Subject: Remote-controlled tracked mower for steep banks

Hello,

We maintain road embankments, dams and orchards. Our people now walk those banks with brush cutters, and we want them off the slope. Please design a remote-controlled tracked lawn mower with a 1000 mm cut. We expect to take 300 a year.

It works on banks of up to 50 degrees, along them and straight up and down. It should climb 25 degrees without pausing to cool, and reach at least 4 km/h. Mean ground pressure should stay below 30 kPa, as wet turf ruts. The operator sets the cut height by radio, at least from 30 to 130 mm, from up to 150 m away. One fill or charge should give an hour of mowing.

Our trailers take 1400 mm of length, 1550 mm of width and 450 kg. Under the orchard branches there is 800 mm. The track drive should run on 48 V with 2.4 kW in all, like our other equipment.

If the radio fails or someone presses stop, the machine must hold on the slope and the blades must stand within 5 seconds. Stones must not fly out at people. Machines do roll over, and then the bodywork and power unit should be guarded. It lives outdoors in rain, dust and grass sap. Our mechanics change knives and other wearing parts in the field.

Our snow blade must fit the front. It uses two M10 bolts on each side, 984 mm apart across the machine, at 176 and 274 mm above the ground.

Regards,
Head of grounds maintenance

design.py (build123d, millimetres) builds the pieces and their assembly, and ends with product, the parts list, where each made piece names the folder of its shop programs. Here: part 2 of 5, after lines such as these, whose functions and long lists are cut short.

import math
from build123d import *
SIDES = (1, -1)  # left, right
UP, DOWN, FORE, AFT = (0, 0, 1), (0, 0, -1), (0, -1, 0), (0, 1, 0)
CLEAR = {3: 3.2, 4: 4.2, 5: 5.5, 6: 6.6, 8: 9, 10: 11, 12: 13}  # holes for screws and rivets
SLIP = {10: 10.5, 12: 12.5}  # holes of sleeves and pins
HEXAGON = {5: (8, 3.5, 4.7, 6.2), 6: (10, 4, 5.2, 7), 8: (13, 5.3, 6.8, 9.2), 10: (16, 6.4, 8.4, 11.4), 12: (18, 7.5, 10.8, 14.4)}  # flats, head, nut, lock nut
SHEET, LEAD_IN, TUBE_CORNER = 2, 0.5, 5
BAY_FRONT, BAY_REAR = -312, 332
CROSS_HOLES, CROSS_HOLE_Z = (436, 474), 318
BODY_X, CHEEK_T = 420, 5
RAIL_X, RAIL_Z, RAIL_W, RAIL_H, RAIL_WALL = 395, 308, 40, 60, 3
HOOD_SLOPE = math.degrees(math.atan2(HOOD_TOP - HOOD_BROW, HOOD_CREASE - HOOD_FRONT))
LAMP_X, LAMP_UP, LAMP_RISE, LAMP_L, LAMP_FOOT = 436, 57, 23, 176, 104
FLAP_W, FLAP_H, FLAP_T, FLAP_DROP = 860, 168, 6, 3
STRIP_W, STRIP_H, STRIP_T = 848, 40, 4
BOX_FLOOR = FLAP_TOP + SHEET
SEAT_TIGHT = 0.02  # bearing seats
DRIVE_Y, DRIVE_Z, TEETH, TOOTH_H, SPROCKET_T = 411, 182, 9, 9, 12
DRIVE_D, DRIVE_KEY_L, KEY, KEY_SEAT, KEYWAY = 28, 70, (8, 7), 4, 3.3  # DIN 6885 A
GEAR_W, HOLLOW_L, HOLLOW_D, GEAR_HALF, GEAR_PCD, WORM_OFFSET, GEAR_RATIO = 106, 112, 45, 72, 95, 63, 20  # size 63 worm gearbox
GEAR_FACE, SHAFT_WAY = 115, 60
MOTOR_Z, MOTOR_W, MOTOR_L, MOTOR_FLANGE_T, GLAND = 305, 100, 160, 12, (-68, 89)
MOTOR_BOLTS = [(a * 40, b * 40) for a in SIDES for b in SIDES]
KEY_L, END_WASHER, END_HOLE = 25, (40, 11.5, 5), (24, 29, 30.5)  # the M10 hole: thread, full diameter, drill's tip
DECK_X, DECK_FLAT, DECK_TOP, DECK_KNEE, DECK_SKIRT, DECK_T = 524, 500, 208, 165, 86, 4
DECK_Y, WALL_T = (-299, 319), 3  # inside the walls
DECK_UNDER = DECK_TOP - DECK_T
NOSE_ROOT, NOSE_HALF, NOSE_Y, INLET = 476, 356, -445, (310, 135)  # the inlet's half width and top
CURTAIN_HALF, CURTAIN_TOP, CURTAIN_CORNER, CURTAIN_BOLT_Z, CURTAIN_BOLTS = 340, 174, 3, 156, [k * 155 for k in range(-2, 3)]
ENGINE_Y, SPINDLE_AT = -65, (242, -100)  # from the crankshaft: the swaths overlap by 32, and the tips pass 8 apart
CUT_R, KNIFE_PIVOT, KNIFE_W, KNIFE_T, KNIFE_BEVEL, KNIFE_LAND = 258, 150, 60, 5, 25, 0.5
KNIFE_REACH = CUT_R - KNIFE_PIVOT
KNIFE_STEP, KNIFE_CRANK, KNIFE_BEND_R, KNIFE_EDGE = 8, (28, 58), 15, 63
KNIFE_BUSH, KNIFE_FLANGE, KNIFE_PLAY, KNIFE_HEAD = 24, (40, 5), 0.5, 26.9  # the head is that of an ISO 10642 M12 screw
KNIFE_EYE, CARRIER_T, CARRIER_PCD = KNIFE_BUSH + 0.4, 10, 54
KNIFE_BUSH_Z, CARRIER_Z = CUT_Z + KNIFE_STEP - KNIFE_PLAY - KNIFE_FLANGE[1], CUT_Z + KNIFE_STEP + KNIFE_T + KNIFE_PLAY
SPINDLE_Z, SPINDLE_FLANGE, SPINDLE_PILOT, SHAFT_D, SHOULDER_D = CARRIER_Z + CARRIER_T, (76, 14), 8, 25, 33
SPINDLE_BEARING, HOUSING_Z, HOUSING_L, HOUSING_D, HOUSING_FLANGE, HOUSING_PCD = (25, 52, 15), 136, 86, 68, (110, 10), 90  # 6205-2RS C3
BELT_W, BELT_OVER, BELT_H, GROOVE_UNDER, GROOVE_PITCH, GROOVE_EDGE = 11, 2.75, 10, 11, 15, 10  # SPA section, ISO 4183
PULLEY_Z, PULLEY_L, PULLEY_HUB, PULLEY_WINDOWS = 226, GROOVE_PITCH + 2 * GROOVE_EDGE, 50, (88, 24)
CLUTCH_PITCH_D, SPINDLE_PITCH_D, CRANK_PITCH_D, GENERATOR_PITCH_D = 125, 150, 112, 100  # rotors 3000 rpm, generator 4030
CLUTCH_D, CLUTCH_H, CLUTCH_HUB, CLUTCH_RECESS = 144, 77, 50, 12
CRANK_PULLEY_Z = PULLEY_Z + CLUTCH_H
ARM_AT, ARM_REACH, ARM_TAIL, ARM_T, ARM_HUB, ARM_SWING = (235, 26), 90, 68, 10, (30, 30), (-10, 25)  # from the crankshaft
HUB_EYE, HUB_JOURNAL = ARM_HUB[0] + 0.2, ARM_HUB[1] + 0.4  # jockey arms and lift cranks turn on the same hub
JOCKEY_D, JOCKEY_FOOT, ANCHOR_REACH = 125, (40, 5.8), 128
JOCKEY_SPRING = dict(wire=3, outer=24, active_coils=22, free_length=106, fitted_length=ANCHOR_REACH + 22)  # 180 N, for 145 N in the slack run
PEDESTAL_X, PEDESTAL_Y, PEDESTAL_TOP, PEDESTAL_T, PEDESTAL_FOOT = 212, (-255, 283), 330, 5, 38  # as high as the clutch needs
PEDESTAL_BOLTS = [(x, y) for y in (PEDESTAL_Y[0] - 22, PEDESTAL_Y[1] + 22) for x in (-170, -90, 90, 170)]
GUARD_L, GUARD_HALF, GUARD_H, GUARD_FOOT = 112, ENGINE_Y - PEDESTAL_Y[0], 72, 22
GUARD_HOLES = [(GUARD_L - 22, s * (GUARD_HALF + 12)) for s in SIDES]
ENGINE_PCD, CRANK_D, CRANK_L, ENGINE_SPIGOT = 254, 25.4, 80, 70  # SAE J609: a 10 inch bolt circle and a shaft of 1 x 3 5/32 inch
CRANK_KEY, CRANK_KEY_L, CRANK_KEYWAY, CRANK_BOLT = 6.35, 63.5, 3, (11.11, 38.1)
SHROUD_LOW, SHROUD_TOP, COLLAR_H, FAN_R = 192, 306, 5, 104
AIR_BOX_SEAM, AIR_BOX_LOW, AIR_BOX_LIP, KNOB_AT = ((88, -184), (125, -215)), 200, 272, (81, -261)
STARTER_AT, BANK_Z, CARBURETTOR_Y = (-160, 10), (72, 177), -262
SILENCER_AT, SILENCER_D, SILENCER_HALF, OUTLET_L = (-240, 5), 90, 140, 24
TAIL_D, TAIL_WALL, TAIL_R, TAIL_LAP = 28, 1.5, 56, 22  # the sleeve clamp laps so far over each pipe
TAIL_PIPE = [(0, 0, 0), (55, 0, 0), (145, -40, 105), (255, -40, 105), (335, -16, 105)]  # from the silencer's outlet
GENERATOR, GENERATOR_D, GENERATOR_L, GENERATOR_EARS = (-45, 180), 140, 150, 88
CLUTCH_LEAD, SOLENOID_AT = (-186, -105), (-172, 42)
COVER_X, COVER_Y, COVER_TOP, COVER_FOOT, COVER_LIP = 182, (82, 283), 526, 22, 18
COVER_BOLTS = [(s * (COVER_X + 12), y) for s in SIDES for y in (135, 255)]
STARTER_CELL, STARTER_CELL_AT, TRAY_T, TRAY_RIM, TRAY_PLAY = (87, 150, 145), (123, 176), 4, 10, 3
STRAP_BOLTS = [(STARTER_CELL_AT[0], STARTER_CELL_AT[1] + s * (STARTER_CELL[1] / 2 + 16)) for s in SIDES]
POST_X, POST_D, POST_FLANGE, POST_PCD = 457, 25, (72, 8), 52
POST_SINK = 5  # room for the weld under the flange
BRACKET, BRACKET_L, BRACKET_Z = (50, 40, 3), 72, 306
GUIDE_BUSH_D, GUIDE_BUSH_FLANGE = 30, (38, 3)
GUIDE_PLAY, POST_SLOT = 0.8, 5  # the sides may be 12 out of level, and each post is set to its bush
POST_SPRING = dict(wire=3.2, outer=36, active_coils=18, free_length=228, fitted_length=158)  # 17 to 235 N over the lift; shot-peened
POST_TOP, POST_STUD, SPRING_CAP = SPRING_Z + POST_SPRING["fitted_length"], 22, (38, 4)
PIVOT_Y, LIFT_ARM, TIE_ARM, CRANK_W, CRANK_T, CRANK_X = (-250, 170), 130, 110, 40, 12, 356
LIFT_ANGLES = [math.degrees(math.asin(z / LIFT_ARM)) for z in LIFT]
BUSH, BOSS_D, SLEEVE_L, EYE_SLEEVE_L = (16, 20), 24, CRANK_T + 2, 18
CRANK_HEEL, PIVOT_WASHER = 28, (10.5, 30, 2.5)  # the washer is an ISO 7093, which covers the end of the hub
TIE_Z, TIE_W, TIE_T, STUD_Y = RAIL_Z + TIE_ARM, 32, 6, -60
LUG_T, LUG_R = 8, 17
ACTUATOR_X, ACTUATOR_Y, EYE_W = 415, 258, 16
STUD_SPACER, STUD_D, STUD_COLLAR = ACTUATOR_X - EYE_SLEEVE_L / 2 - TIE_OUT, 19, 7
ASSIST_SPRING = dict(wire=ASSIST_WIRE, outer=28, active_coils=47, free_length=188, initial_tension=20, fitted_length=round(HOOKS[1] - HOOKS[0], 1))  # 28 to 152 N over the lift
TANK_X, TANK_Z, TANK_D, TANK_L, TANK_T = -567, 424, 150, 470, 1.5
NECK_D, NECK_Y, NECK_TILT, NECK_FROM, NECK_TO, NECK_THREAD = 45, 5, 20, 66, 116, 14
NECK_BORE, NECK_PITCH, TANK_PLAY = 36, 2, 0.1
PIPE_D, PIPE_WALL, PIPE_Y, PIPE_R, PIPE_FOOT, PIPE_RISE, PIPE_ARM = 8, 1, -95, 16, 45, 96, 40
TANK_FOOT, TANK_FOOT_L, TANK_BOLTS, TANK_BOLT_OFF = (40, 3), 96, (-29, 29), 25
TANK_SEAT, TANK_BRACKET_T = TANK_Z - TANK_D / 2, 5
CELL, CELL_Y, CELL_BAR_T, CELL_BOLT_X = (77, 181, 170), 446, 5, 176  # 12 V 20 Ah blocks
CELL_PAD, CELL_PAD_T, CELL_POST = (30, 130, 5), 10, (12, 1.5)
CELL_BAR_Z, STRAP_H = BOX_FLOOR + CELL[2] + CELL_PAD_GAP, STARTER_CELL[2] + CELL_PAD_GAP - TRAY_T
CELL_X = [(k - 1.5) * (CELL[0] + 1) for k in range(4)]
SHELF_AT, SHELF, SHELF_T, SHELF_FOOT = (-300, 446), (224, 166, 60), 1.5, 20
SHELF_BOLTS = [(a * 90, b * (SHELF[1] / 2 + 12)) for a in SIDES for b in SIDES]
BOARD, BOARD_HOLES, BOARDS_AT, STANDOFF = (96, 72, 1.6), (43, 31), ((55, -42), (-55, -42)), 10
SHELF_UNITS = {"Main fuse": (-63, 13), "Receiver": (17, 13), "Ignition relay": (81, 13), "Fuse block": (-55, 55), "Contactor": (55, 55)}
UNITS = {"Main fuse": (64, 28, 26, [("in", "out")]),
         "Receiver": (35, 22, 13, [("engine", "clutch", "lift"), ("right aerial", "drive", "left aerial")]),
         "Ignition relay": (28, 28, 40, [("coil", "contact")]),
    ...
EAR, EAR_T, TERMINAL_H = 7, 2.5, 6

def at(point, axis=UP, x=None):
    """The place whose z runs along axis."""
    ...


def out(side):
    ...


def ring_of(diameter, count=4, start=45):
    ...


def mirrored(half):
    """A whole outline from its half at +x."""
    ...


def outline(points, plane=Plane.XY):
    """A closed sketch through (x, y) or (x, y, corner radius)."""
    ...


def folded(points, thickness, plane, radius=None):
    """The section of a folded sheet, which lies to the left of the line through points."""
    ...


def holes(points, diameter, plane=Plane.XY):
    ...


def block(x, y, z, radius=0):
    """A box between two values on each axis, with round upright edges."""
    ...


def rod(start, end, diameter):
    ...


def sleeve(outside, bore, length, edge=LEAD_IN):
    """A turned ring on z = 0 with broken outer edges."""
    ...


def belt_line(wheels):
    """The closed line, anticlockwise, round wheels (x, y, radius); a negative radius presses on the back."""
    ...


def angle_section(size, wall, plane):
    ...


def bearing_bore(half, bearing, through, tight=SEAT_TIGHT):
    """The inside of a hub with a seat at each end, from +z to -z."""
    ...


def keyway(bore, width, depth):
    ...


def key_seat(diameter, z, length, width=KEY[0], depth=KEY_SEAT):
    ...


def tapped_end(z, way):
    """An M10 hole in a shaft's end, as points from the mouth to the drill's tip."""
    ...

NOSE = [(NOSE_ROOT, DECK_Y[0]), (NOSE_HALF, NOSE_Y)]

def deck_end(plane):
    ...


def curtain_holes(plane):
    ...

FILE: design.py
def make_nose_wall():
    """Closed to below the knives at the corners, and cut away in the middle so that the grass stands up to them"""
    front = Plane.XZ.offset(-NOSE_Y)
    with BuildPart() as part:
        extrude(folded(mirrored([(DECK_X, DECK_Y[0]), *NOSE]), WALL_T, Plane.XY.offset(DECK_SKIRT)), DECK_TOP - DECK_SKIRT)
        extrude(deck_end(Plane.XZ), WALL_T - NOSE_Y, mode=Mode.INTERSECT)
        extrude(outline(mirrored([(INLET[0], 0), (*INLET, 20)]), front), WALL_T, mode=Mode.SUBTRACT)
        extrude(curtain_holes(front), WALL_T, mode=Mode.SUBTRACT)
    return part.part


def make_curtain():
    """Hangs over the inlet to below the knives, at every cut height"""
    with BuildPart() as part:
        add(block((-CURTAIN_HALF, CURTAIN_HALF), (DECK_SKIRT, CURTAIN_TOP), (0, FLAP_T), CURTAIN_CORNER))
        extrude(curtain_holes(Plane.XY), FLAP_T, mode=Mode.SUBTRACT)
    return part.part


def make_curtain_strip():
    with BuildPart() as part:
        add(block((5 - CURTAIN_HALF, CURTAIN_HALF - 5), (CURTAIN_BOLT_Z - 15, CURTAIN_BOLT_Z + 15), (0, STRIP_T), 4))
        extrude(curtain_holes(Plane.XY), STRIP_T, mode=Mode.SUBTRACT)
    return part.part


def make_deck_lug():
    """About the crank's pin, which wanders along the slot as the deck moves."""
    low, run = DECK_TOP - RAIL_Z, LIFT_ARM * (1 - math.cos(math.radians(LIFT_ANGLES[0]))) + 2
    with BuildPart() as part:
        extrude(outline([(-55, low), (18, low), (18, 16, 14), (-38, 16, 14)]), LUG_T)
        with BuildSketch():
            with Locations((1 - run / 2, 0)):
                SlotCenterToCenter(run, BUSH[0] + 0.3)
        extrude(amount=LUG_T, mode=Mode.SUBTRACT)
    return part.part


SOLENOID_BOLTS = [(SOLENOID_AT[0], SOLENOID_AT[1] + s * (UNITS["Starter solenoid"][0] / 2 + EAR)) for s in SIDES]


def make_pedestal():
    """Each side is open behind its guard, so that a hand reaches the clutch and the jockey."""
    (front, back), fold, top = PEDESTAL_Y, PEDESTAL_X - 3 * PEDESTAL_T, Plane.XY.offset(PEDESTAL_TOP)
    hat = [(back + PEDESTAL_FOOT, DECK_TOP + PEDESTAL_T), (back, DECK_TOP + PEDESTAL_T), (back, PEDESTAL_TOP)]
    hat += [(front, PEDESTAL_TOP), (front, DECK_TOP + PEDESTAL_T), (front - PEDESTAL_FOOT, DECK_TOP + PEDESTAL_T)]
    way, lintel = ENGINE_Y + GUARD_HALF - SHEET, DECK_TOP + GUARD_H - SHEET
    with BuildPart() as part:
        extrude(folded(hat, PEDESTAL_T, Plane.YZ), PEDESTAL_X)
        add(block((fold, PEDESTAL_X), PEDESTAL_Y, (PEDESTAL_TOP - 3 * PEDESTAL_T, PEDESTAL_TOP)), mode=Mode.SUBTRACT)
        extrude(folded([(PEDESTAL_X, DECK_TOP + 6), (PEDESTAL_X, PEDESTAL_TOP), (fold, PEDESTAL_TOP)], PEDESTAL_T, Plane.XZ.offset(3 * PEDESTAL_T - back)), back - front - 6 * PEDESTAL_T)
        extrude(outline([(front + 2 * PEDESTAL_T, 0), (way, 0), (way, lintel, 10), (front + 2 * PEDESTAL_T, lintel)], Plane.YZ.offset(fold)), 3 * PEDESTAL_T, mode=Mode.SUBTRACT)
        mirror(about=Plane.YZ)
        extrude(holes(PEDESTAL_BOLTS, CLEAR[8], Plane.XY.offset(DECK_TOP)), PEDESTAL_T, mode=Mode.SUBTRACT)
        extrude(holes([(0, ENGINE_Y)], ENGINE_SPIGOT + 0.5, top), -PEDESTAL_T, mode=Mode.SUBTRACT)
        extrude(holes([(x, ENGINE_Y + y) for x, y in ring_of(ENGINE_PCD)], CLEAR[10], top), -PEDESTAL_T, mode=Mode.SUBTRACT)
        extrude(holes([CLUTCH_LEAD], 10, top), -PEDESTAL_T, mode=Mode.SUBTRACT)
        extrude(holes(COVER_BOLTS + STRAP_BOLTS + SOLENOID_BOLTS, 5, top), -PEDESTAL_T, mode=Mode.SUBTRACT)
        with BuildSketch(top):
            with Locations(GENERATOR):
                SlotCenterToCenter(24, GENERATOR_PITCH_D + 14, rotation=90)
                with GridLocations(2 * GENERATOR_EARS, 0, 2, 1):
                    SlotCenterToCenter(24, CLEAR[10], rotation=90)
        extrude(amount=-PEDESTAL_T, mode=Mode.SUBTRACT)
    return part.part


def top_hat(half, height, foot, thickness, plane):
    return folded(mirrored([(half + foot, thickness), (half, thickness), (half, height)]), thickness, plane, max(thickness, SHEET))


def make_belt_guard():
    """About the foot of its open end. It lifts past the cranks' pins."""
    relief = 3 * SHEET
    with BuildPart() as part:
        extrude(top_hat(GUARD_HALF, GUARD_H, GUARD_FOOT, SHEET, Plane.YZ), GUARD_L - relief)
        extrude(folded([(GUARD_L, SHEET), (GUARD_L, GUARD_H), (GUARD_L - relief, GUARD_H)], SHEET, Plane.XZ.offset(relief - GUARD_HALF)), 2 * (GUARD_HALF - relief))
        extrude(holes(GUARD_HOLES, CLEAR[6]), SHEET, mode=Mode.SUBTRACT)
    return part.part


def make_jockey_post():
    """The arm's pivot."""
    (foot, thickness), r, bore = JOCKEY_FOOT, BUSH[0] / 2 - 0.04, SLIP[10] / 2
    top = thickness + HUB_JOURNAL
    with BuildPart() as part:
        revolve(outline([(bore, 0), (foot / 2 - LEAD_IN, 0), (foot / 2, LEAD_IN), (foot / 2, thickness), (r, thickness), (r, top - LEAD_IN), (r - LEAD_IN, top), (bore, top)], Plane.XZ), Axis.Z)
    return part.part


def make_jockey_arm():
    """About its pivot. A 1/2 inch square drive in the tail swings it back for a belt change"""
    with BuildPart() as part:
        extrude(outline([(-ARM_REACH - 16, -16, 15), (0, -27, 40), (ARM_TAIL + 16, -16, 15), (ARM_TAIL + 16, 16, 15), (0, 27, 40), (-ARM_REACH - 16, 16, 15)]), ARM_T)
        extrude(holes([(0, 0)], HUB_EYE), ARM_T, mode=Mode.SUBTRACT)
        extrude(holes([(-ARM_REACH, 0), (ARM_TAIL, 0)], 10), ARM_T, mode=Mode.SUBTRACT)
        add(block((31.5, 44.5), (-6.5, 6.5), (0, ARM_T)), mode=Mode.SUBTRACT)
    return part.part


def make_arm_hub():
    return sleeve(ARM_HUB[0], BUSH[1], ARM_HUB[1])


def make_generator_cover():
    (front, back), height, relief = COVER_Y, COVER_TOP - PEDESTAL_TOP, 3 * SHEET
    with BuildPart() as part:
        extrude(top_hat(COVER_X, height, COVER_FOOT, SHEET, Plane.XZ.offset(-back)), back - front - relief)
        extrude(outline([(front, -1), (front + 33, -1), (front + 33, 8), (front + relief, height - 8), (front, height - 8)], Plane.YZ), COVER_X + COVER_FOOT, both=True, mode=Mode.SUBTRACT)
        extrude(folded([(front + relief, height), (front, height), (front, height - COVER_LIP)], SHEET, Plane.YZ), COVER_X - relief, both=True)
        extrude(holes(COVER_BOLTS, CLEAR[5]), SHEET, mode=Mode.SUBTRACT)
    return part.part


STRAP_HOLES = [(0, y - STARTER_CELL_AT[1]) for _, y in STRAP_BOLTS]


def make_battery_strap():
    with BuildPart() as part:
        extrude(top_hat((STARTER_CELL[1] + TRAY_PLAY) / 2 + SHEET + 1, STRAP_H + SHEET, 22, SHEET, Plane.YZ), 15, both=True)
        extrude(holes(STRAP_HOLES, CLEAR[5]), SHEET, mode=Mode.SUBTRACT)
    return part.part


def tray(width, length, end):
    """A flat frame round the foot of a battery, with room for the scatter of the cases."""
    with BuildPart() as part:
        with BuildSketch():
            RectangleRounded(width + TRAY_PLAY + 2 * TRAY_RIM, length + TRAY_PLAY + 2 * end, 6)
            RectangleRounded(width + TRAY_PLAY, length + TRAY_PLAY, 3, mode=Mode.SUBTRACT)
        extrude(amount=TRAY_T)
    return part.part


def make_starter_tray():
    with BuildPart() as part:
        add(tray(*STARTER_CELL[:2], 24))
        extrude(holes(STRAP_HOLES, CLEAR[5]), TRAY_T, mode=Mode.SUBTRACT)
    return part.part


def make_spindle_housing():
    """About its middle; the flange bears under the deck. The outer rings stand still, so their seats are a sliding H7."""
    half, r, big = HOUSING_L / 2, HOUSING_D / 2, HOUSING_FLANGE[0] / 2
    seat = DECK_UNDER - HOUSING_Z - half
    back = seat - HOUSING_FLANGE[1]
    with BuildPart() as part:
        revolve(outline([(r - 1, -half), (r, 1 - half), (r, back, 2), (big, back), (big, seat), (r, seat), (r, half - 1), (r - 1, half), *bearing_bore(half, SPINDLE_BEARING, 45, -SEAT_TIGHT)], Plane.XZ), Axis.Z)
        chamfer(part.edges().filter_by(GeomType.CIRCLE).group_by(SortBy.RADIUS)[-1], LEAD_IN)
        extrude(holes(ring_of(HOUSING_PCD), 8), half, mode=Mode.SUBTRACT)
    return part.part


SPINDLE_KEY = PULLEY_Z + PULLEY_L / 2 - 1 - SPINDLE_Z


def make_spindle():
    """The carrier's seat is z = 0."""
    r, big, neck, flange = SHAFT_D / 2, SPINDLE_FLANGE[0] / 2, SHOULDER_D / 2, SPINDLE_FLANGE[1]
    shoulder, top = HOUSING_Z - SPINDLE_Z, PULLEY_Z + PULLEY_L - 0.5 - SPINDLE_Z
    with BuildPart() as part:
        revolve(outline([(0, -SPINDLE_PILOT), (r - 1, -SPINDLE_PILOT), (r, 1 - SPINDLE_PILOT), (r, 0), (big, 0), (big, flange), (neck, flange, 3), (neck, shoulder), (r, shoulder),
                         (r, top - 1), (r - 1, top), *tapped_end(top, -1)], Plane.XZ), Axis.Z)
        extrude(key_seat(SHAFT_D, SPINDLE_KEY, KEY_L), KEY_SEAT, mode=Mode.SUBTRACT)
        extrude(holes(ring_of(CARRIER_PCD), 10), flange, mode=Mode.SUBTRACT)
    return part.part


def make_bearing_spacer():
    return sleeve(SHOULDER_D, SHAFT_D + 0.2, HOUSING_L - 2 * SPINDLE_BEARING[2])


def make_pulley_spacer():
    return sleeve(SHOULDER_D, SHAFT_D + 0.2, PULLEY_Z - HOUSING_Z - HOUSING_L)


def vee(pitch_d, z, under=GROOVE_UNDER):
    """The section of a V groove, or of the belt in it, from below to above: 34 degrees up to a pitch diameter of 118, 38 beyond."""
    flank = math.tan(math.radians(17 if pitch_d <= 118 else 19))
    wide, narrow, r = BELT_W / 2 + BELT_OVER * flank, BELT_W / 2 - under * flank, pitch_d / 2
    return [(r + BELT_OVER, z - wide), (r - under, z - narrow), (r - under, z + narrow), (r + BELT_OVER, z + wide)]


def grooved_rim(pitch_d, grooves=1):
    r, top = pitch_d / 2 + BELT_OVER, 2 * GROOVE_EDGE + (grooves - 1) * GROOVE_PITCH
    return [(r - 1, 0), (r, 1), *[p for k in range(grooves) for p in vee(pitch_d, GROOVE_EDGE + k * GROOVE_PITCH)], (r, top - 1), (r - 1, top)]


def make_spindle_pulley():
    """Turned over on the right spindle, it meets the clutch's upper groove."""
    bore, hub = SHAFT_D / 2 + 0.01, PULLEY_HUB / 2
    with BuildPart() as part:
        revolve(outline([(bore + LEAD_IN, 0), *grooved_rim(SPINDLE_PITCH_D), (hub, 2 * GROOVE_EDGE, 2), (hub, PULLEY_L), (bore, PULLEY_L), (bore, LEAD_IN)], Plane.XZ), Axis.Z)
        extrude(keyway(SHAFT_D, KEY[0], KEYWAY), PULLEY_L, mode=Mode.SUBTRACT)
        extrude(holes(ring_of(PULLEY_WINDOWS[0], 6, 30), PULLEY_WINDOWS[1]), PULLEY_L, mode=Mode.SUBTRACT)
    return part.part


def make_crank_pulley():
    """Above the clutch, so that the generator charges while the knives stand."""
    bore, length = CRANK_D / 2 + 0.01, 2 * GROOVE_EDGE
    with BuildPart() as part:
        revolve(outline([(bore, 0), *grooved_rim(CRANK_PITCH_D), (bore + LEAD_IN, length), (bore, length - LEAD_IN)], Plane.XZ), Axis.Z)
        extrude(keyway(CRANK_D, CRANK_KEY, CRANK_KEYWAY), length, mode=Mode.SUBTRACT)
    return part.part


def make_carrier():
    with BuildPart() as part:
        extrude(outline(mirrored([(45, -42, 60), (KNIFE_PIVOT + 28, -27, 24), (KNIFE_PIVOT + 28, 27, 24), (45, 42, 60)])), CARRIER_T)
        extrude(holes([(0, 0)], SHAFT_D + 0.3), CARRIER_T, mode=Mode.SUBTRACT)
        extrude(holes(ring_of(CARRIER_PCD), CLEAR[10]), CARRIER_T, mode=Mode.SUBTRACT)
        extrude(holes([(s * KNIFE_PIVOT, 0) for s in SIDES], CLEAR[12]), CARRIER_T, mode=Mode.SUBTRACT)
    return part.part


def knife_blank():
    """Cranked down, so that all that holds it lies above the cut. The tip is round about the pivot: swung back, it reaches no further."""
    half, top = KNIFE_W / 2, KNIFE_STEP + KNIFE_T
    with BuildPart() as part:
        extrude(folded([(-half, KNIFE_STEP), (KNIFE_CRANK[0], KNIFE_STEP), (KNIFE_CRANK[1], 0), (KNIFE_REACH + 1, 0)], KNIFE_T, Plane.XZ, KNIFE_BEND_R), half, both=True)
        extrude(holes([(0, 0)], 2 * KNIFE_REACH), top, mode=Mode.INTERSECT)
        extrude(holes([(0, 0)], KNIFE_EYE), top, mode=Mode.SUBTRACT)
    return part.part


def make_knife():
    """Bevelled on both edges, so that a swung-back knife still cuts."""
    half, run = KNIFE_W / 2, (KNIFE_T - KNIFE_LAND) / math.tan(math.radians(KNIFE_BEVEL))
    with BuildPart() as part:
        add(knife_blank())
        for s in SIDES:
            extrude(outline([(s * half, KNIFE_LAND), (s * half, KNIFE_T), (s * (half - run), KNIFE_T)], Plane.YZ.offset(KNIFE_EDGE)), KNIFE_REACH, dir=out(1), mode=Mode.SUBTRACT)
    return part.part


def make_knife_bush():
    """Hardened; its flange carries the knife on a ledge of 7.8, and the screw's head is sunk in it."""
    r, big, thick, top, bore = KNIFE_BUSH / 2, KNIFE_FLANGE[0] / 2, KNIFE_FLANGE[1], CARRIER_Z - KNIFE_BUSH_Z, SLIP[12] / 2
    with BuildPart() as part:
        revolve(outline([(KNIFE_HEAD / 2, 0), (big - 1, 0), (big, 1), (big, thick), (r, thick), (r, top - 0.3), (r - 0.3, top), (bore, top), (bore, KNIFE_HEAD / 2 - bore)], Plane.XZ), Axis.Z)
    return part.part


def make_tail_pipe():
    """Leads the exhaust over the left rail and out of the bodywork, away from tank and carburettor"""
    with BuildPart() as part:
        with BuildLine() as path:
            FilletPolyline(*TAIL_PIPE, radius=TAIL_R)
        with BuildSketch(Plane.YZ):
            Circle(TAIL_D / 2)
            Circle(TAIL_D / 2 - TAIL_WALL, mode=Mode.SUBTRACT)
        sweep(path=path.line)
    return part.part


# Deck lift


def make_post():
    r, top = POST_D / 2, POST_TOP - DECK_TOP - POST_SINK
    with BuildPart() as part:
        revolve(outline([(0, 0), (r - 1, 0), (r, 1), (r, top - 1), (r - 1, top), (6, top), (6, top + POST_STUD - 1), (5, top + POST_STUD), (0, top + POST_STUD)], Plane.XZ), Axis.Z)
    return part.part


def make_post_flange():
    with BuildPart() as part:
        extrude(holes([(0, 0)], POST_FLANGE[0]), POST_FLANGE[1])
        extrude(holes([(0, 0)], POST_D + 0.1), POST_FLANGE[1], mode=Mode.SUBTRACT)
        extrude(holes(ring_of(POST_PCD), CLEAR[6]), POST_FLANGE[1], mode=Mode.SUBTRACT)
    return part.part


def make_guide_bush():
    """Its flange is the spring's seat."""
    r, big, bore, low = GUIDE_BUSH_D / 2 + 0.03, GUIDE_BUSH_FLANGE[0] / 2, (POST_D + GUIDE_PLAY) / 2, -BRACKET[1]
    with BuildPart() as part:
        revolve(outline([(bore + LEAD_IN, low), (r - LEAD_IN, low), (r, low + 1), (r, 0), (big, 0), (big, GUIDE_BUSH_FLANGE[1]), (bore, GUIDE_BUSH_FLANGE[1]), (bore, low + LEAD_IN)], Plane.XZ), Axis.Z)
    return part.part


def make_spring_cap():
    return sleeve(SPRING_CAP[0], SLIP[12], SPRING_CAP[1])


def coils(sizes, inset=0):
    inner, outer, top = sizes["outer"] / 2 - sizes["wire"], sizes["outer"] / 2, sizes["fitted_length"] - inset
    with BuildPart() as part:
        revolve(outline([(inner, inset), (outer, inset), (outer, top), (inner, top)], Plane.XZ), Axis.Z)
    return part.part


def make_post_spring():
    return coils(POST_SPRING)


def hooked_spring(sizes):
    wire, length = sizes["wire"], sizes["fitted_length"]
    r = (sizes["outer"] - wire) / 2
    with BuildPart() as part:
        add(coils(sizes, 2 * r + 1))
        with Locations((0, 0, r + wire / 2), (0, 0, length - r - wire / 2)):
            Torus(r, wire / 2, rotation=(90, 0, 0))
        add([rod((-0.8 * r, 0, end + way * 1.6 * r), (-r, 0, end + way * 2.1 * r), wire - 1) for end, way in ((wire / 2, 1), (length - wire / 2, -1))])
    return part.part


def make_assist_spring():
    return hooked_spring(ASSIST_SPRING)


def make_jockey_spring():
    return hooked_spring(JOCKEY_SPRING)


def make_lift_crank():
    """A hub is welded into its heel; the hub's two bushes keep it upright against the actuator's overhang"""
    r = CRANK_W / 2
    with BuildPart() as part:
        extrude(outline([(-CRANK_HEEL, -CRANK_HEEL, CRANK_HEEL), (LIFT_ARM + r, -r, r), (LIFT_ARM + r, r, r), (r, r, 25), (r, TIE_ARM + r, r), (-r, TIE_ARM + r, r)]), CRANK_T)
        extrude(holes([(0, 0)], HUB_EYE), CRANK_T, mode=Mode.SUBTRACT)
        extrude(holes([(0, TIE_ARM)], BUSH[1]), CRANK_T, mode=Mode.SUBTRACT)
        extrude(holes([(LIFT_ARM, 0)], 10), CRANK_T, mode=Mode.SUBTRACT)
    return part.part


def make_tie_bar():
    with BuildPart() as part:
        with BuildSketch():
            with Locations((sum(PIVOT_Y) / 2, 0)):
                SlotCenterToCenter(PIVOT_Y[1] - PIVOT_Y[0], TIE_W)
        extrude(amount=TIE_T)
        extrude(holes([(y, 0) for y in (*PIVOT_Y, STUD_Y)], SLIP[10]), TIE_T, mode=Mode.SUBTRACT)
    return part.part


def make_pin_sleeve():
    return sleeve(BUSH[0] - 0.08, SLIP[10], SLEEVE_L, 0.3)


def make_eye_sleeve():
    return sleeve(BUSH[0] - 0.08, SLIP[10], EYE_SLEEVE_L, 0.3)


def make_stud_spacer():
    """Its collar bears the actuator's overhang on the tie bar; the spring hooks on its shank."""
    r, big, bore = STUD_D / 2, TIE_W / 2, SLIP[10] / 2
    with BuildPart() as part:
        revolve(outline([(bore, 0), (big - LEAD_IN, 0), (big, LEAD_IN), (big, STUD_COLLAR), (r, STUD_COLLAR, 2), (r, STUD_SPACER - LEAD_IN), (r - LEAD_IN, STUD_SPACER), (bore, STUD_SPACER)], Plane.XZ), Axis.Z)
    return part.part


# Fuel tank, about its middle


NECK = Location((0, NECK_Y, 0), (0, -NECK_TILT, 0))


def make_tank_shell():
    with BuildPart() as part:
        with BuildSketch(Plane.XZ):
            Circle(TANK_D / 2)
            Circle(TANK_D / 2 - TANK_T, mode=Mode.SUBTRACT)
        extrude(amount=TANK_L / 2, both=True)
        extrude(holes([(0, 0)], NECK_D + TANK_PLAY, Plane(NECK)), TANK_D, mode=Mode.SUBTRACT)
        extrude(holes([(0, PIPE_Y)], PIPE_D + TANK_PLAY), TANK_D, mode=Mode.SUBTRACT)
    return part.part


def make_tank_end():
    with BuildPart() as part:
        extrude(holes([(0, 0)], TANK_D - 2 * TANK_T - 0.2), SHEET)
    return part.part

def make_tank_foot():
    with BuildPart() as part:
        extrude(angle_section(*TANK_FOOT, Plane.YZ), TANK_FOOT_L / 2, both=True)
        extrude(holes([(x, TANK_BOLT_OFF) for x in TANK_BOLTS], CLEAR[8]), TANK_FOOT[1], mode=Mode.SUBTRACT)
    return part.part


def make_tank_neck():
    return sleeve(NECK_D, NECK_BORE, NECK_TO - NECK_FROM, 1.5)


def make_pick_up_pipe():
    with BuildPart() as part:
        with BuildLine() as path:
            FilletPolyline((0, 0, PIPE_FOOT), (0, 0, PIPE_RISE), (PIPE_ARM, 0, PIPE_RISE), radius=PIPE_R)
        with BuildSketch(Plane.XY.offset(PIPE_FOOT)):
            Circle(PIPE_D / 2)
            Circle(PIPE_D / 2 - PIPE_WALL, mode=Mode.SUBTRACT)
        sweep(path=path.line)
    return part.part


def make_front_tank_bracket():
    """Its back is y = 0."""
    inner, outer, knee = -BODY_X - 2, TANK_X - TANK_FOOT_L / 2, -CROSS_HOLES[1] - 18
    low, bolts = CROSS_HOLE_Z - 16, (BAY_REAR - BAY_FRONT - TANK_L) / 2 - TANK_BOLT_OFF
    with BuildPart() as part:
        extrude(folded([(bolts + 17, TANK_SEAT), (0, TANK_SEAT), (0, low)], TANK_BRACKET_T, Plane.YZ.offset(outer)), inner - outer)
        extrude(outline([(knee, low), (outer, TANK_SEAT - 30), (outer, low)], Plane.XZ), -TANK_BRACKET_T, mode=Mode.SUBTRACT)
        extrude(holes([(-x, CROSS_HOLE_Z) for x in CROSS_HOLES], CLEAR[8], Plane.XZ), -TANK_BRACKET_T, mode=Mode.SUBTRACT)
        extrude(holes([(TANK_X + x, bolts) for x in TANK_BOLTS], CLEAR[8], Plane.XY.offset(TANK_SEAT)), -TANK_BRACKET_T, mode=Mode.SUBTRACT)
    return part.part


def make_rear_tank_bracket():
    with BuildPart() as part:
        add(mirror(make_front_tank_bracket(), about=Plane.XZ, mode=Mode.PRIVATE))
    return part.part


# Electrics


STANDOFFS = [(x + a * BOARD_HOLES[0], y + b * BOARD_HOLES[1]) for x, y in BOARDS_AT for a in SIDES for b in SIDES]
UNIT_SCREWS = [(x + s * (UNITS[name][0] / 2 + EAR), y) for name, (x, y) in SHELF_UNITS.items() for s in SIDES]


def make_shelf():
    top = Plane.XY.offset(SHELF[2])
    with BuildPart() as part:
        extrude(top_hat(SHELF[1] / 2, SHELF[2], SHELF_FOOT, SHELF_T, Plane.YZ), SHELF[0] / 2, both=True)
        extrude(holes(SHELF_BOLTS, CLEAR[5]), SHELF_T, mode=Mode.SUBTRACT)
        extrude(holes(STANDOFFS, 4.2, top), -SHELF_T, mode=Mode.SUBTRACT)
        extrude(holes(UNIT_SCREWS, 3.3, top), -SHELF_T, mode=Mode.SUBTRACT)
    return part.part


def make_battery_tray():
    return tray(2 * CELL_X[-1] + CELL[0], CELL[1], TRAY_RIM)


def make_battery_pad():
    width, length, corner = CELL_PAD
    return block((-width / 2, width / 2), (-length / 2, length / 2), (0, CELL_PAD_T), corner)


def make_battery_post():
    with BuildPart() as part:
        with BuildSketch():
            Circle(CELL_POST[0] / 2)
            Circle(CELL_POST[0] / 2 - CELL_POST[1], mode=Mode.SUBTRACT)
        extrude(amount=CELL_BAR_Z - BOX_FLOOR)
    return part.part


def make_battery_bar():
    with BuildPart() as part:
        add(block((-CELL_BOLT_X - 15, CELL_BOLT_X + 15), (-20, 20), (0, CELL_BAR_T), 5))
        extrude(holes([(s * CELL_BOLT_X, 0) for s in SIDES], CLEAR[8]), CELL_BAR_T, mode=Mode.SUBTRACT)
    return part.part


def make_relay_board():
    with BuildPart() as part:
        add(block((-BOARD[0] / 2, BOARD[0] / 2), (-BOARD[1] / 2, BOARD[1] / 2), (0, BOARD[2])))
        extrude(holes([(a * BOARD_HOLES[0], b * BOARD_HOLES[1]) for a in SIDES for b in SIDES], CLEAR[3]), BOARD[2], mode=Mode.SUBTRACT)
    return part.part


# Standard parts


def hex_bolt(size, length, thread=None):
    flats, head = HEXAGON[size][:2]
    with BuildPart() as part:
        with BuildSketch():
            RegularPolygon(flats / 2, 6, major_radius=False)
        extrude(amount=head)
        extrude(holes([(0, 0)], thread or size), -length)
    return part.part


def nut(size, lock=True):
    flats, _, height, collar = HEXAGON[size]
    with BuildPart() as part:
        with BuildSketch():
            RegularPolygon(flats / 2, 6, major_radius=False)
        extrude(amount=height)
        if lock:
            extrude(holes([(0, 0)], 0.9 * flats), collar)
        extrude(holes([(0, 0)], size), collar, mode=Mode.SUBTRACT)
    return part.part


def plain_ring(bore, outside, length):
    with BuildPart() as part:
        extrude(holes([(0, 0)], outside), length)
        extrude(holes([(0, 0)], bore), length, mode=Mode.SUBTRACT)
    return part.part


def bearing_rings(bore, outside, width):
    race, middle, ball = bore / 2 + 0.16 * (outside - bore), width / 2, 0.09 * (outside - bore)
    rings = []
    for seat, gap in ((bore / 2, 0), (outside / 2, 0.1)):
        r, half = race + 3 * gap, ball + gap
        with BuildPart() as ring:
            revolve(outline([(seat, 0), (r, 0), (r, middle - half), (r + ball, middle - half), (r + ball, middle + half), (r, middle + half), (r, width), (seat, width)], Plane.XZ), Axis.Z)
        rings.append(ring.part)
    return rings


def pan_screw(size, length, head, height):
    with BuildPart() as part:
        revolve(outline([(0, -length), (size / 2, -length), (size / 2, 0), (head / 2, 0), (head / 2, height, height / 2), (0, height)], Plane.XZ), Axis.Z)
    return part.part


def cap_screw(size, length, head, key_size):
    with BuildPart() as part:
        add([rod((0, 0, -length), (0, 0, 0), size), rod((0, 0, 0), (0, 0, size), head)])
        with BuildSketch(Plane.XY.offset(size)):
            RegularPolygon(key_size / 2, 6, major_radius=False)
        extrude(amount=-size / 2, mode=Mode.SUBTRACT)
    return part.part


def countersunk_screw(size, length, head, key_size):
    """About the top of its head."""
    with BuildPart() as part:
        revolve(outline([(0, -length), (size / 2, -length), (size / 2, (size - head) / 2), (head / 2, 0), (0, 0)], Plane.XZ), Axis.Z)
        with BuildSketch():
            RegularPolygon(key_size / 2, 6, major_radius=False)
        extrude(amount=-size / 3, mode=Mode.SUBTRACT)
    return part.part


def carriage_bolt(length):
    """M10 with a short square neck, ISO 8678."""
    with BuildPart() as part:
        revolve(outline([(0, -length), (5, -length), (5, 0), (12, 0), (12, 5, 4), (0, 5)], Plane.XZ), Axis.Z)
        add(block((-5.25, 5.25), (-5.25, 5.25), (-4, 0)))
    return part.part


def rivet(grip):
    with BuildPart() as part:
        revolve(outline([(0, -grip - 2.4), (3.5, -grip - 2.4, 2.3), (3.5, -grip), (2, -grip), (2, 0), (3.5, 0), (3.5, 2.4, 2.3), (0, 2.4)], Plane.XZ), Axis.Z)
    return part.part


def key(diameter, length, width, height, depth):
    """As it lies in a shaft along z."""
    with BuildPart() as part:
        extrude(key_seat(diameter, 0, length, width, depth), height)
    return part.part


def grommet(hole, bore, wall=SHEET):
    r, lip = hole / 2, hole / 2 + 3
    with BuildPart() as part:
        revolve(outline([(bore / 2, 3), (lip, 3, 2), (lip, 0), (r, 0), (r, -wall), (r + 1, -wall), (r - 0.5, -wall - 3), (bore / 2, -wall - 3)], Plane.XZ), Axis.Z)
    return part.part


def v_belt(wheels):
    line, r = belt_line(wheels), wheels[0][2]
    with BuildPart() as part:
        sweep(outline([(x - r, z) for x, z in vee(2 * r, 0, BELT_H - BELT_OVER)], Plane(line @ 0, (line % 0).cross(Vector(UP)), -(line % 0))), line)
    return part.part


def make_blade_belt():
    """About the crankshaft. One to each rotor; the jockey presses on its slack run and wraps it 205 degrees round the clutch."""
    return v_belt([(0, 0, CLUTCH_PITCH_D / 2), (*SPINDLE_AT, SPINDLE_PITCH_D / 2), (ARM_AT[0] - ARM_REACH, ARM_AT[1], -JOCKEY_D / 2 - BELT_OVER)])


def make_generator_belt():
    return v_belt([(0, ENGINE_Y, CRANK_PITCH_D / 2), (*GENERATOR, GENERATOR_PITCH_D / 2)])


def make_jockey_pulley():
    """Wide enough for either belt's height."""
    r, top = JOCKEY_D / 2, PULLEY_L - 1
    with BuildPart() as part:
        revolve(outline([(10.3, 1), (r + 3, 1), (r + 3, 2.5), (r, 3), (r, top - 2), (r + 3, top - 1.5), (r + 3, top), (10.3, top)], Plane.XZ), Axis.Z)
    return part.part


# Clutch-brake, about the underside of its pulley. It is drawn engaged; without current, leaf springs pull the armature down on to the field's brake ring


def make_clutch_pulley():
    """With its armature."""
    r, bore = CLUTCH_D / 2 - 4, CLUTCH_HUB / 2 + 0.1
    with BuildPart() as part:
        revolve(outline([(bore, 0), *grooved_rim(CLUTCH_PITCH_D, 2), (45, PULLEY_L), (45, PULLEY_L + 3), (r, PULLEY_L + 3), (r, PULLEY_L + 10), (bore, PULLEY_L + 10)], Plane.XZ), Axis.Z)
    return part.part


def make_clutch_rotor():
    r, hub, bore, face = CLUTCH_D / 2 - 4, CLUTCH_HUB / 2, CRANK_D / 2 + 0.01, PULLEY_L + 10
    with BuildPart() as part:
        revolve(outline([(bore, CLUTCH_RECESS), (hub, CLUTCH_RECESS), (hub, face), (r, face), (r, face + 14), (hub, face + 14), (hub, CLUTCH_H - 1.9), (hub + 4, CLUTCH_H - 1.9), (hub + 4, CLUTCH_H), (bore, CLUTCH_H)], Plane.XZ), Axis.Z)
        extrude(keyway(CRANK_D, CRANK_KEY, CRANK_KEYWAY), CLUTCH_H, mode=Mode.SUBTRACT)
    return part.part


CLUTCH_STAY, CLUTCH_PLUG = ring_of(ENGINE_PCD)[3], (-CLUTCH_D / 2 - 8, 0, CLUTCH_H - 11)


def make_clutch_field():
    """Its arm rides on a sleeve under one of the engine's bolts, which takes the braking torque."""
    r, bore, top = CLUTCH_D / 2, CLUTCH_HUB / 2 + 0.1, CLUTCH_H - 2
    with BuildPart() as part:
        revolve(outline([(bore, PULLEY_L + 24.3), (r - 3, PULLEY_L + 24.3), (r - 3, PULLEY_L + 4), (r, PULLEY_L + 4), (r, top), (bore, top)], Plane.XZ), Axis.Z)
        add(Rot(0, 0, -45) * block((r - 25, ENGINE_PCD / 2 + 18), (-18, 18), (top - 4, top), 12))
        extrude(holes([CLUTCH_STAY], BUSH[0] + 0.4), top, mode=Mode.SUBTRACT)
        add(rod((4 - r, *CLUTCH_PLUG[1:]), CLUTCH_PLUG, 12))
    return part.part


# Gearmotor: about the output axis, which is x; the worm stands behind it


def make_gearbox():
    half, flange, back = GEAR_W / 2, MOTOR_Z - DRIVE_Z, WORM_OFFSET + 39
    under = flange - MOTOR_FLANGE_T
    with BuildPart() as part:
        extrude(outline([(y, z, 12) for y, z in ((-GEAR_HALF, -GEAR_HALF), (back, -GEAR_HALF), (back, GEAR_HALF), (-GEAR_HALF, GEAR_HALF))], Plane.YZ), half - 6, both=True)
        extrude(holes([(0, 0)], GEAR_FACE, Plane.YZ), half, both=True)
        revolve(outline([(0, 0), (35, 0), (35, 80), (46, 84), (46, 92), (37, 96), (37, under - 10), (44, under), (0, under)], Plane.XZ.offset(-WORM_OFFSET)), Axis((0, WORM_OFFSET, 0), UP))
        add(block((-MOTOR_W / 2, MOTOR_W / 2), (WORM_OFFSET - MOTOR_W / 2, WORM_OFFSET + MOTOR_W / 2), (under, flange), 8))
        add([rod((0, -40, GEAR_HALF - 5), (0, -40, 182), 14), rod((0, -40, 180), (0, -40, 190), 20), Pos(0, -40, 162) * nut(12, False)])  # breather
        for z in (-48, -24, 0, 24, 48):
            add(block((-half, half), (-GEAR_HALF - 1, 4 - GEAR_HALF), (z - 6, z + 6)), mode=Mode.SUBTRACT)
        extrude(holes([(0, 0)], HOLLOW_D + 0.2, Plane.YZ), half, both=True, mode=Mode.SUBTRACT)
        extrude(holes([(0, 0)], 2 * WORM_OFFSET - 24, Plane.YZ), 16, both=True, mode=Mode.SUBTRACT)
        add(rod((0, WORM_OFFSET, -58), (0, WORM_OFFSET, flange), 26.2), mode=Mode.SUBTRACT)
        for s in SIDES:
            extrude(holes(ring_of(GEAR_PCD), 8, Plane.YZ.offset(s * half)), -s * 16, mode=Mode.SUBTRACT)
        extrude(holes([(x, WORM_OFFSET + y) for x, y in MOTOR_BOLTS], 8, Plane.XY.offset(under)), MOTOR_FLANGE_T, mode=Mode.SUBTRACT)
    return part.part


def make_worm_wheel():
    with BuildPart() as part:
        extrude(holes([(0, 0)], HOLLOW_D), HOLLOW_L / 2, both=True)
        extrude(holes([(0, 0)], 2 * WORM_OFFSET - 27), 15.8, both=True)
        extrude(holes([(0, 0)], DRIVE_D + 0.01), HOLLOW_L, both=True, mode=Mode.SUBTRACT)
        extrude(keyway(DRIVE_D, KEY[0], KEYWAY), HOLLOW_L, both=True, mode=Mode.SUBTRACT)
    return part.part


def motor_shaft():
    """14 mm with a flat, from the motor's face downward."""
    with BuildPart() as part:
        add(rod((0, 0, 0), (0, 0, -30), 14))
        add(block((5.5, 8), (-8, 8), (-30, 0)), mode=Mode.SUBTRACT)
    return part.part


def make_worm():
    """About the motor's face."""
    with BuildPart() as part:
        add(rod((0, 0, -2), (0, 0, DRIVE_Z - MOTOR_Z - 57.8), 26))
        add(motor_shaft(), mode=Mode.SUBTRACT)
    return part.part


def make_track_motor():
    half = MOTOR_W / 2
    with BuildPart() as part:
        add(block((-half, half), (-half, half), (0, MOTOR_L), 8))
        for x, y in MOTOR_BOLTS:
            add(block(sorted((0.75 * x, 2 * x)), sorted((0.75 * y, 2 * y)), (MOTOR_FLANGE_T - 2, MOTOR_L), 8), mode=Mode.SUBTRACT)
        with BuildSketch(Plane.XY.offset(20)):
            with PolarLocations(half, 4):
                with GridLocations(0, 7, 1, 7):
                    Rectangle(6, 3.5)
        extrude(amount=MOTOR_L - 36, mode=Mode.SUBTRACT)
        add(rod((0, 4 - half, GLAND[1]), (0, *GLAND), 24))
        add([rod((0, 0, 0), (0, 0, MOTOR_L), 17.2), rod((0, 0, 20), (0, 0, MOTOR_L - 20), 61)], mode=Mode.SUBTRACT)
        extrude(holes(MOTOR_BOLTS, CLEAR[8]), MOTOR_FLANGE_T, mode=Mode.SUBTRACT)
    return part.part


def make_motor_rotor():
    with BuildPart() as part:
        add([motor_shaft(), rod((0, 0, 0), (0, 0, MOTOR_L + 25), 17), rod((0, 0, 20.2), (0, 0, MOTOR_L - 20.2), 60)])
    return part.part


def make_motor_brake():
    with BuildPart() as part:
        revolve(outline([(8.7, 0), (43, 0), (43, 38, 5), (0, 38), (0, 27), (8.7, 27)], Plane.XZ), Axis.Z)
    return part.part


# Engine: about the crankshaft, on its mounting face; the cylinders open forward at 90 degrees


def cylinder_bank(side):
    return Location((0, 0, 0), (0, 0, 45 * side))


MAGNETO, CHARGER, EARTH_STUD = (-140, 70, 150), (-125, 90, 130), (70, 112, 120)  # the terminals of the stop wire and of the regulator's output, and the battery's earth


def make_crankcase():
    (low, high), middle = BANK_Z, sum(BANK_Z) / 2
    with BuildPart() as bank:
        add(block((-60, 60), (-240, -80), BANK_Z, 10))
        add([block((-57, 57), (y, y + 5), (low - 1, high + 1)) for y in range(-200, -120, 11)], mode=Mode.SUBTRACT)  # fins between two baffles
        add(block((-48, 48), (-205, -80), (low + 12, high - 12)))
        with BuildSketch(Plane.XZ.offset(240)):
            with Locations((0, middle)):
                RectangleRounded(106, 92, 18)
        extrude(amount=28, taper=12)
        add([block((-30, 30), (-270, -266), (middle + z - 2, middle + z + 2)) for z in (-18, 0, 18)])
        add([rod((a * 48, -238, middle + b * 42), (a * 48, -250, middle + b * 42), 12) for a in SIDES for b in SIDES])
    with BuildPart() as part:
        revolve(outline([(0, -PEDESTAL_T), (ENGINE_SPIGOT / 2, -PEDESTAL_T), (ENGINE_SPIGOT / 2, 0), (116, 0), (124, 44), (130, 44), (130, 58), (122, 58), (122, SHROUD_LOW), (0, SHROUD_LOW)], Plane.XZ), Axis.Z)
        extrude(holes(ring_of(ENGINE_PCD), 32), 30)
        add([cylinder_bank(s) * bank.part for s in SIDES])
        add([Rot(0, 0, turn) * block((118, 131), (-2, 2), (135, SHROUD_LOW)) for turn in range(42, 140, 6)])
        add([rod((100, 0, 135), (126, 0, 135), 72), rod((95, 62, 80), (122, 62, 80), 34)])
        add([rod((*STARTER_AT, SHROUD_LOW - 28), (*STARTER_AT, SHROUD_LOW), 70), block((STARTER_AT[0], -110), (-15, 35), (SHROUD_LOW - 20, SHROUD_LOW))])
        add([rod((-90, *MAGNETO[1:]), MAGNETO, 8), rod((-70, *CHARGER[1:]), CHARGER, 8), rod((EARTH_STUD[0], 90, EARTH_STUD[2]), EARTH_STUD, 10)])
        add([rod((0, 0, -PEDESTAL_T), (0, 0, SHROUD_LOW), 35.2), rod((0, 0, 50), (0, 0, 170), 170)], mode=Mode.SUBTRACT)
        extrude(holes(ring_of(ENGINE_PCD), 10), 24, mode=Mode.SUBTRACT)
    return part.part


CRANK_KEY_Z, CRANK_SEAT = CRANK_KEY_L / 2 + 4 - CRANK_L, 3.6


def make_crankshaft():
    """With its flywheel and cooling fan."""
    end, shoulder = -CRANK_L, CRANK_PULLEY_Z + 2 * GROOVE_EDGE - PEDESTAL_TOP
    with BuildPart() as part:
        add([rod((0, 0, end), (0, 0, shoulder), CRANK_D), rod((0, 0, shoulder), (0, 0, 275), 35), rod((0, 0, 50.2), (0, 0, 75), 130), rod((0, 0, 145), (0, 0, 169.8), 130)])
        add(rod((0, 0, SHROUD_LOW + 6), (0, 0, 252), 2 * FAN_R))
        with BuildSketch(Plane.XY.offset(252)):
            with PolarLocations(FAN_R - 26, 12):
                Rectangle(46, 3, rotation=25)
        extrude(amount=48)
        extrude(key_seat(CRANK_D, CRANK_KEY_Z, CRANK_KEY_L, CRANK_KEY, CRANK_SEAT), 4, mode=Mode.SUBTRACT)
        add(rod((0, 0, end), (0, 0, end + 26), CRANK_BOLT[0]), mode=Mode.SUBTRACT)
    return part.part


SHROUD_R, WING_TIP = 134, (200, -140)
SHROUD_SCREWS = [at((x, y, SHROUD_LOW + 9), (x, y, 0)) for x, y in ring_of(2 * SHROUD_R + 8, 10, 18)[1:4]]
SHROUD_SCREWS += [at((s * 178, -28, SHROUD_LOW + 9), (s * 0.85, 0.53, 0)) for s in SIDES]


def make_shroud():
    """Round behind the fan, with a faceted wing over each cylinder."""
    (x, y), (notch, shoulder), floor = STARTER_AT, AIR_BOX_SEAM, Plane.XY.offset(SHROUD_LOW)
    with BuildPart() as part:
        with BuildSketch(floor):
            add(outline(mirrored([notch, shoulder, (*WING_TIP, 18), (WING_TIP[0], -72, 30), (SHROUD_R * 0.8, SHROUD_R * 0.6)])))
            Circle(SHROUD_R)
        extrude(amount=SHROUD_TOP - SHROUD_LOW)
        chamfer(part.faces().sort_by(Axis.Z)[-1].edges().filter_by(lambda edge: edge.center().Y > notch[1] + 1 or abs(edge.center().X) > shoulder[0]), 4)
        for s in SIDES:
            split(bisect_by=Plane((s * 140, -80, SHROUD_TOP), z_dir=(s * 0.5, 0.06, 0.86)), keep=Keep.BOTTOM)
        revolve(outline([(0, SHROUD_TOP), (FAN_R + 25, SHROUD_TOP), (FAN_R + 17, SHROUD_TOP + COLLAR_H, 6), (0, SHROUD_TOP + COLLAR_H)], Plane.XZ), Axis.Z)
        loft([holes([(x + 8, y)], 76, floor), holes([(x + 8, y)], 72, floor.offset(36)), holes([(x + 26, y)], 36, floor.offset(58))], ruled=True)
        add([p * rod((0, 0, -12), (0, 0, 0), 16) for p in SHROUD_SCREWS])
        add([p * rod((0, 0, -6), (0, 0, 0), 5) for p in SHROUD_SCREWS], mode=Mode.SUBTRACT)
        add(rod((0, 0, SHROUD_LOW), (0, 0, SHROUD_TOP + COLLAR_H), 2 * FAN_R + 8), mode=Mode.SUBTRACT)
        with BuildSketch(Plane.XY.offset(SHROUD_TOP)):
            for s in SIDES:
                with Locations(*[(s * (96 + 12 * k), -148 + 13 * k) for k in range(3)]):
                    SlotOverall(62, 4, rotation=-s * 45)
        extrude(amount=-2, mode=Mode.SUBTRACT)
    return part.part


def make_shroud_screw():
    with BuildPart() as part:
        add([rod((0, 0, 0), (0, 0, 1.5), 13), hex_bolt(5, 6)])
    return part.part


def make_fan_ring():
    with BuildPart() as part:
        revolve(outline([(FAN_R, 0), (FAN_R + 12, 0), (FAN_R + 11, 6, 3), (FAN_R, 6, 2)], Plane.XZ), Axis.Z)
    return part.part


def make_fan_grille():
    with BuildPart() as part:
        with BuildSketch():
            for r in range(FAN_R, 30, -9):
                Circle(r)
                Circle(r - 3.5, mode=Mode.SUBTRACT)
            with PolarLocations(FAN_R - 22, 4, start_angle=15):
                Circle(11)
                Circle(4, mode=Mode.SUBTRACT)
        extrude(amount=3)
        with BuildSketch():
            with PolarLocations(FAN_R / 2, 12):
                Rectangle(FAN_R - 3, 3.5)
        extrude(amount=5)
        add(rod((0, 0, 0), (0, 0, 7), 46))
    return part.part


def make_air_box():
    """Its lid overhangs the case, and steps out to meet the shroud's shoulders."""
    notch, shoulder = AIR_BOX_SEAM

    def plan(z, inset):
        return outline(mirrored([(108 - inset, -326 + inset, 42), (112 - inset, -244 + inset / 2, 12), (shoulder[0], -232 + inset, 6), shoulder, notch]), Plane.XY.offset(z))

    with BuildPart() as part:
        extrude(plan(AIR_BOX_LOW, 5), AIR_BOX_LIP - AIR_BOX_LOW)
        extrude(plan(AIR_BOX_LIP, 0), 5)
        extrude(plan(AIR_BOX_LIP + 5, 2), SHROUD_TOP - AIR_BOX_LIP - 13)
        loft([plan(SHROUD_TOP - 8, 2), plan(SHROUD_TOP - 2, 8)], ruled=True)
        add(block((-56, 56), (-300, -232), (SHROUD_TOP - 3.5, SHROUD_TOP), 12), mode=Mode.SUBTRACT)
        for s in SIDES:
            knob = Location((s * KNOB_AT[0], KNOB_AT[1], SHROUD_TOP - 2), (0, 0, 50))
            add([knob * rod((0, 0, 0), (0, 0, 6), 30), knob * block((-13, 13), (-3.5, 3.5), (0, 16), 3)])
    return part.part


CARBURETTOR_STUDS = [(56, CARBURETTOR_Y - 6, AIR_BOX_LOW - drop) for drop in (50, 24)]


def make_carburettor():
    """Under the air box, with the manifold to both heads, the solenoid that shuts its fuel off, and the finned regulator beside it."""
    y, top = CARBURETTOR_Y, AIR_BOX_LOW
    with BuildPart() as part:
        add([rod((0, y, top - 67), (0, y, top), 62), rod((0, y, top - 95), (0, y, top - 67), 50), block((-42, 42), (y - 18, y + 37), (top - 60, top - 16), 8), rod((-72, y + 40, top - 47), (72, y + 40, top - 47), 30)])
        add([rod((30, *p[1:]), p, 8) for p in CARBURETTOR_STUDS] + [rod((30, *p[1:]), (48, *p[1:]), 15) for p in CARBURETTOR_STUDS] + [rod((0, y, top - 82), (-62, y, top - 82), 20)])
        add(block((-100, -46), (y - 52, y - 34), (top - 64, top), 3))
        add([block((-101, -45), (y - 53, y - 42), (z, z + 5)) for z in range(top - 58, top - 6, 10)], mode=Mode.SUBTRACT)
        add(block((-80, -20), (y - 36, y), (top - 20, top)))
    return part.part


def flank(side, aside, z):
    """On the shroud's face over a valve cover, so far toward the air box."""
    way = (Vector(AIR_BOX_SEAM[1]) - Vector(WING_TIP)).normalized()
    x, y, _ = Vector(WING_TIP) + way * aside
    return at((side * x, y, z), (-side * way.Y, way.X, 0), (-way.X, -side * way.Y, 0))


def make_lifting_eye():
    """On the shroud's left flank."""
    with BuildPart() as part:
        extrude(outline([(-45, -22, 4), (45, -22, 4), (45, 16, 6), (22, 16, 4), (18, 2), (-22, 2), (-26, 16, 4), (-45, 16, 6)]), 3)
        add([rod((x, 6, 3), (x, 6, 9), 12) for x in (-35, 34)])
        extrude(holes([(5, -10)], 12), 3, mode=Mode.SUBTRACT)
    return part.part


PUMP = flank(-1, 62, 240)
PUMP_AT = (PUMP * Pos(0, 0, 16)).position
FILTER_AT = Vector(-275, -135, 135)
FUEL_WAY = (PUMP_AT - FILTER_AT).normalized()
PUMP_OUTLET = PUMP * at((24, -32, 18), (0.6, -0.8, 0))


def make_pump_bracket():
    with BuildPart() as part:
        extrude(outline(mirrored([(42, -46, 5), (42, -8, 10), (15, 50, 4)])), 3)
        add([block((-14, 14), (46, 49), (0, 14)), *[rod((0, s * 33, 3), (0, s * 33, 10), 12) for s in SIDES]])
    return part.part


def make_fuel_pump():
    """On the shroud's right flank, with its hose to the filter."""
    with BuildPart() as body:
        add([rod((0, 0, 3), (0, 0, 26), 50), rod((0, 0, 26), (0, 0, 30), 30)])
    with BuildPart() as part:
        add([PUMP * body.part, rod(PUMP_AT, FILTER_AT + FUEL_WAY * 34, 11), PUMP_OUTLET * rod((0, 0, -30), (0, 0, 0), 8)])
    return part.part


STARTER_POST = (STARTER_AT[0], STARTER_AT[1] + 44, 85)


def make_starter():
    with BuildPart() as part:
        add([rod((*STARTER_AT, 66), (*STARTER_AT, SHROUD_LOW - 28), 64), rod((*STARTER_AT, 56), (*STARTER_AT, 66), 40), rod((*STARTER_AT, STARTER_POST[2]), STARTER_POST, 12)])
    return part.part


def make_oil_filter():
    with BuildPart() as part:
        revolve(outline([(0, 0), (35, 0), (35, 6), (33, 6), (33, 56, 8), (0, 56)], Plane.XZ), Axis.Z)
    return part.part


DIPSTICK = (Vector(135, 62, 80), Vector(142, 66, 180), Vector(170, 80, 256))


def make_filler_tube():
    with BuildPart() as part:
        add([rod(DIPSTICK[0] - (13, 0, 0), DIPSTICK[0] + (13, 0, 0), 30), rod(*DIPSTICK[:2], 20), rod(*DIPSTICK[1:], 20)])
        with Locations(DIPSTICK[1]):
            Sphere(12)
    return part.part


def fluted_cap(diameter, height, flutes):
    with BuildPart() as part:
        revolve(outline([(0, 0), (diameter / 2, 0), (diameter / 2, height, 4), (0, height)], Plane.XZ), Axis.Z)
        extrude(holes(ring_of(diameter * 1.12, flutes), diameter / 4.5), height, mode=Mode.SUBTRACT)
    return part.part


def make_silencer():
    """With a spark arrester inside, and a shield that sheds heat and drips away from the carburettor"""
    (y, z), r, end = SILENCER_AT, SILENCER_D / 2, SILENCER_HALF + OUTLET_L
    with BuildPart() as part:
        add([rod((-SILENCER_HALF, y, z), (SILENCER_HALF, y, z), SILENCER_D), rod((0, y, z), (end, y, z), TAIL_D)])
        for s in SIDES:
            add([rod((s * 118, y + 8, z + 20), (s * 150, -168, BANK_Z[0] - 16), 26), rod((s * 150, -168, BANK_Z[0] - 30), (s * 150, -168, BANK_Z[0]), 34)])
            add(rod((s * 60, y - 10, z), (s * 60, y - 10, z + r + 18), 12))
        extrude(folded([(y + 30, z + r + 13), (y - 30, z + r + 13), (y - r - 16, z + 22)], 1.5, Plane.YZ), 100, both=True)
        add(rod((SILENCER_HALF - 20, y, z), (end, y, z), TAIL_D - 2 * TAIL_WALL), mode=Mode.SUBTRACT)
    return part.part


def band_clamp(bore, width, screw, heights):
    with BuildPart() as part:
        add([plain_ring(bore, bore + 4, width), *[rod((-1.5 * screw, bore / 2 + 0.6 * screw, z), (1.5 * screw, bore / 2 + 0.6 * screw, z), screw) for z in heights]])
    return part.part


GENERATOR_STUDS = [(s * 14, GENERATOR_D / 2 + 10, GENERATOR_L - 25) for s in SIDES]


def make_generator():
    r = GENERATOR_D / 2
    with BuildPart() as part:
        revolve(outline([(10.1, 0), (r, 0), (r, 40), (r - 3, 40), (r - 3, 90), (r, 90), (r, GENERATOR_L, 12), (0, GENERATOR_L), (0, 125), (45.5, 125), (45.5, 30), (10.1, 30)], Plane.XZ), Axis.Z)
        add([block((s * GENERATOR_EARS - 22, s * GENERATOR_EARS + 22), (-14, 14), (0, 16), 12) for s in SIDES])
        extrude(holes([(s * GENERATOR_EARS, 0) for s in SIDES], CLEAR[10]), 16, mode=Mode.SUBTRACT)
        with BuildSketch(Plane.XY.offset(GENERATOR_L)):
            with PolarLocations(42, 10):
                SlotOverall(22, 7)
        extrude(amount=-8, mode=Mode.SUBTRACT)
        add([rod((x, r - 10, z), (x, y, z), 10) for x, y, z in GENERATOR_STUDS])
    return part.part


def make_generator_rotor():
    low = CRANK_PULLEY_Z - PEDESTAL_TOP
    with BuildPart() as part:
        revolve(outline([(0, low), *[(r, low + z) for r, z in grooved_rim(GENERATOR_PITCH_D)], (10, low + 2 * GROOVE_EDGE), (10, 30.2), (45, 30.2), (45, 124.8), (0, 124.8)], Plane.XZ), Axis.Z)
    return part.part


# Other bought units


def make_actuator():
    """About its tail eye; the rod leaves toward -y, and the motor hangs under the tube."""
    reach = ACTUATOR_Y - STUD_Y - 76
    with BuildPart() as part:
        extrude(outline([(-40, -13), (13, -13, 13), (13, 13, 13), (-40, 13)], Plane.YZ), EYE_W / 2, both=True)
        extrude(outline([(-23, -65, 20), (23, -65, 20), (23, 24, 12), (-23, 24, 12)], Plane.XZ.offset(30)), 42)
        extrude(outline([(a * 19, b * 20, 10) for a, b in ((-1, -1), (1, -1), (1, 1), (-1, 1))], Plane.XZ.offset(72)), reach - 72)
        add(rod((0, -72, -42), (0, -165, -42), 42))
        add([rod((-20, 0, 0), (20, 0, 0), BUSH[0]), rod((0, -38, 0), (0, -reach, 0), 20.1)], mode=Mode.SUBTRACT)
    return part.part


def make_actuator_rod():
    """About its eye."""
    with BuildPart() as part:
        extrude(outline([(-13, -13, 13), (16, -13), (16, 13), (-13, 13, 13)], Plane.YZ), EYE_W / 2, both=True)
        add(rod((0, 16, 0), (0, ACTUATOR_Y - STUD_Y - 100, 0), 20))
        add(rod((-20, 0, 0), (20, 0, 0), BUSH[0]), mode=Mode.SUBTRACT)
    return part.part


LAMP_AIM = Location((0, 0, LAMP_RISE), (-HOOD_SLOPE - 8, 0, 0))


def lamp_window(depth):
    return block((8 - LAMP_L / 2, LAMP_L / 2 - 8), (-20, depth - 20), (-9, 9))
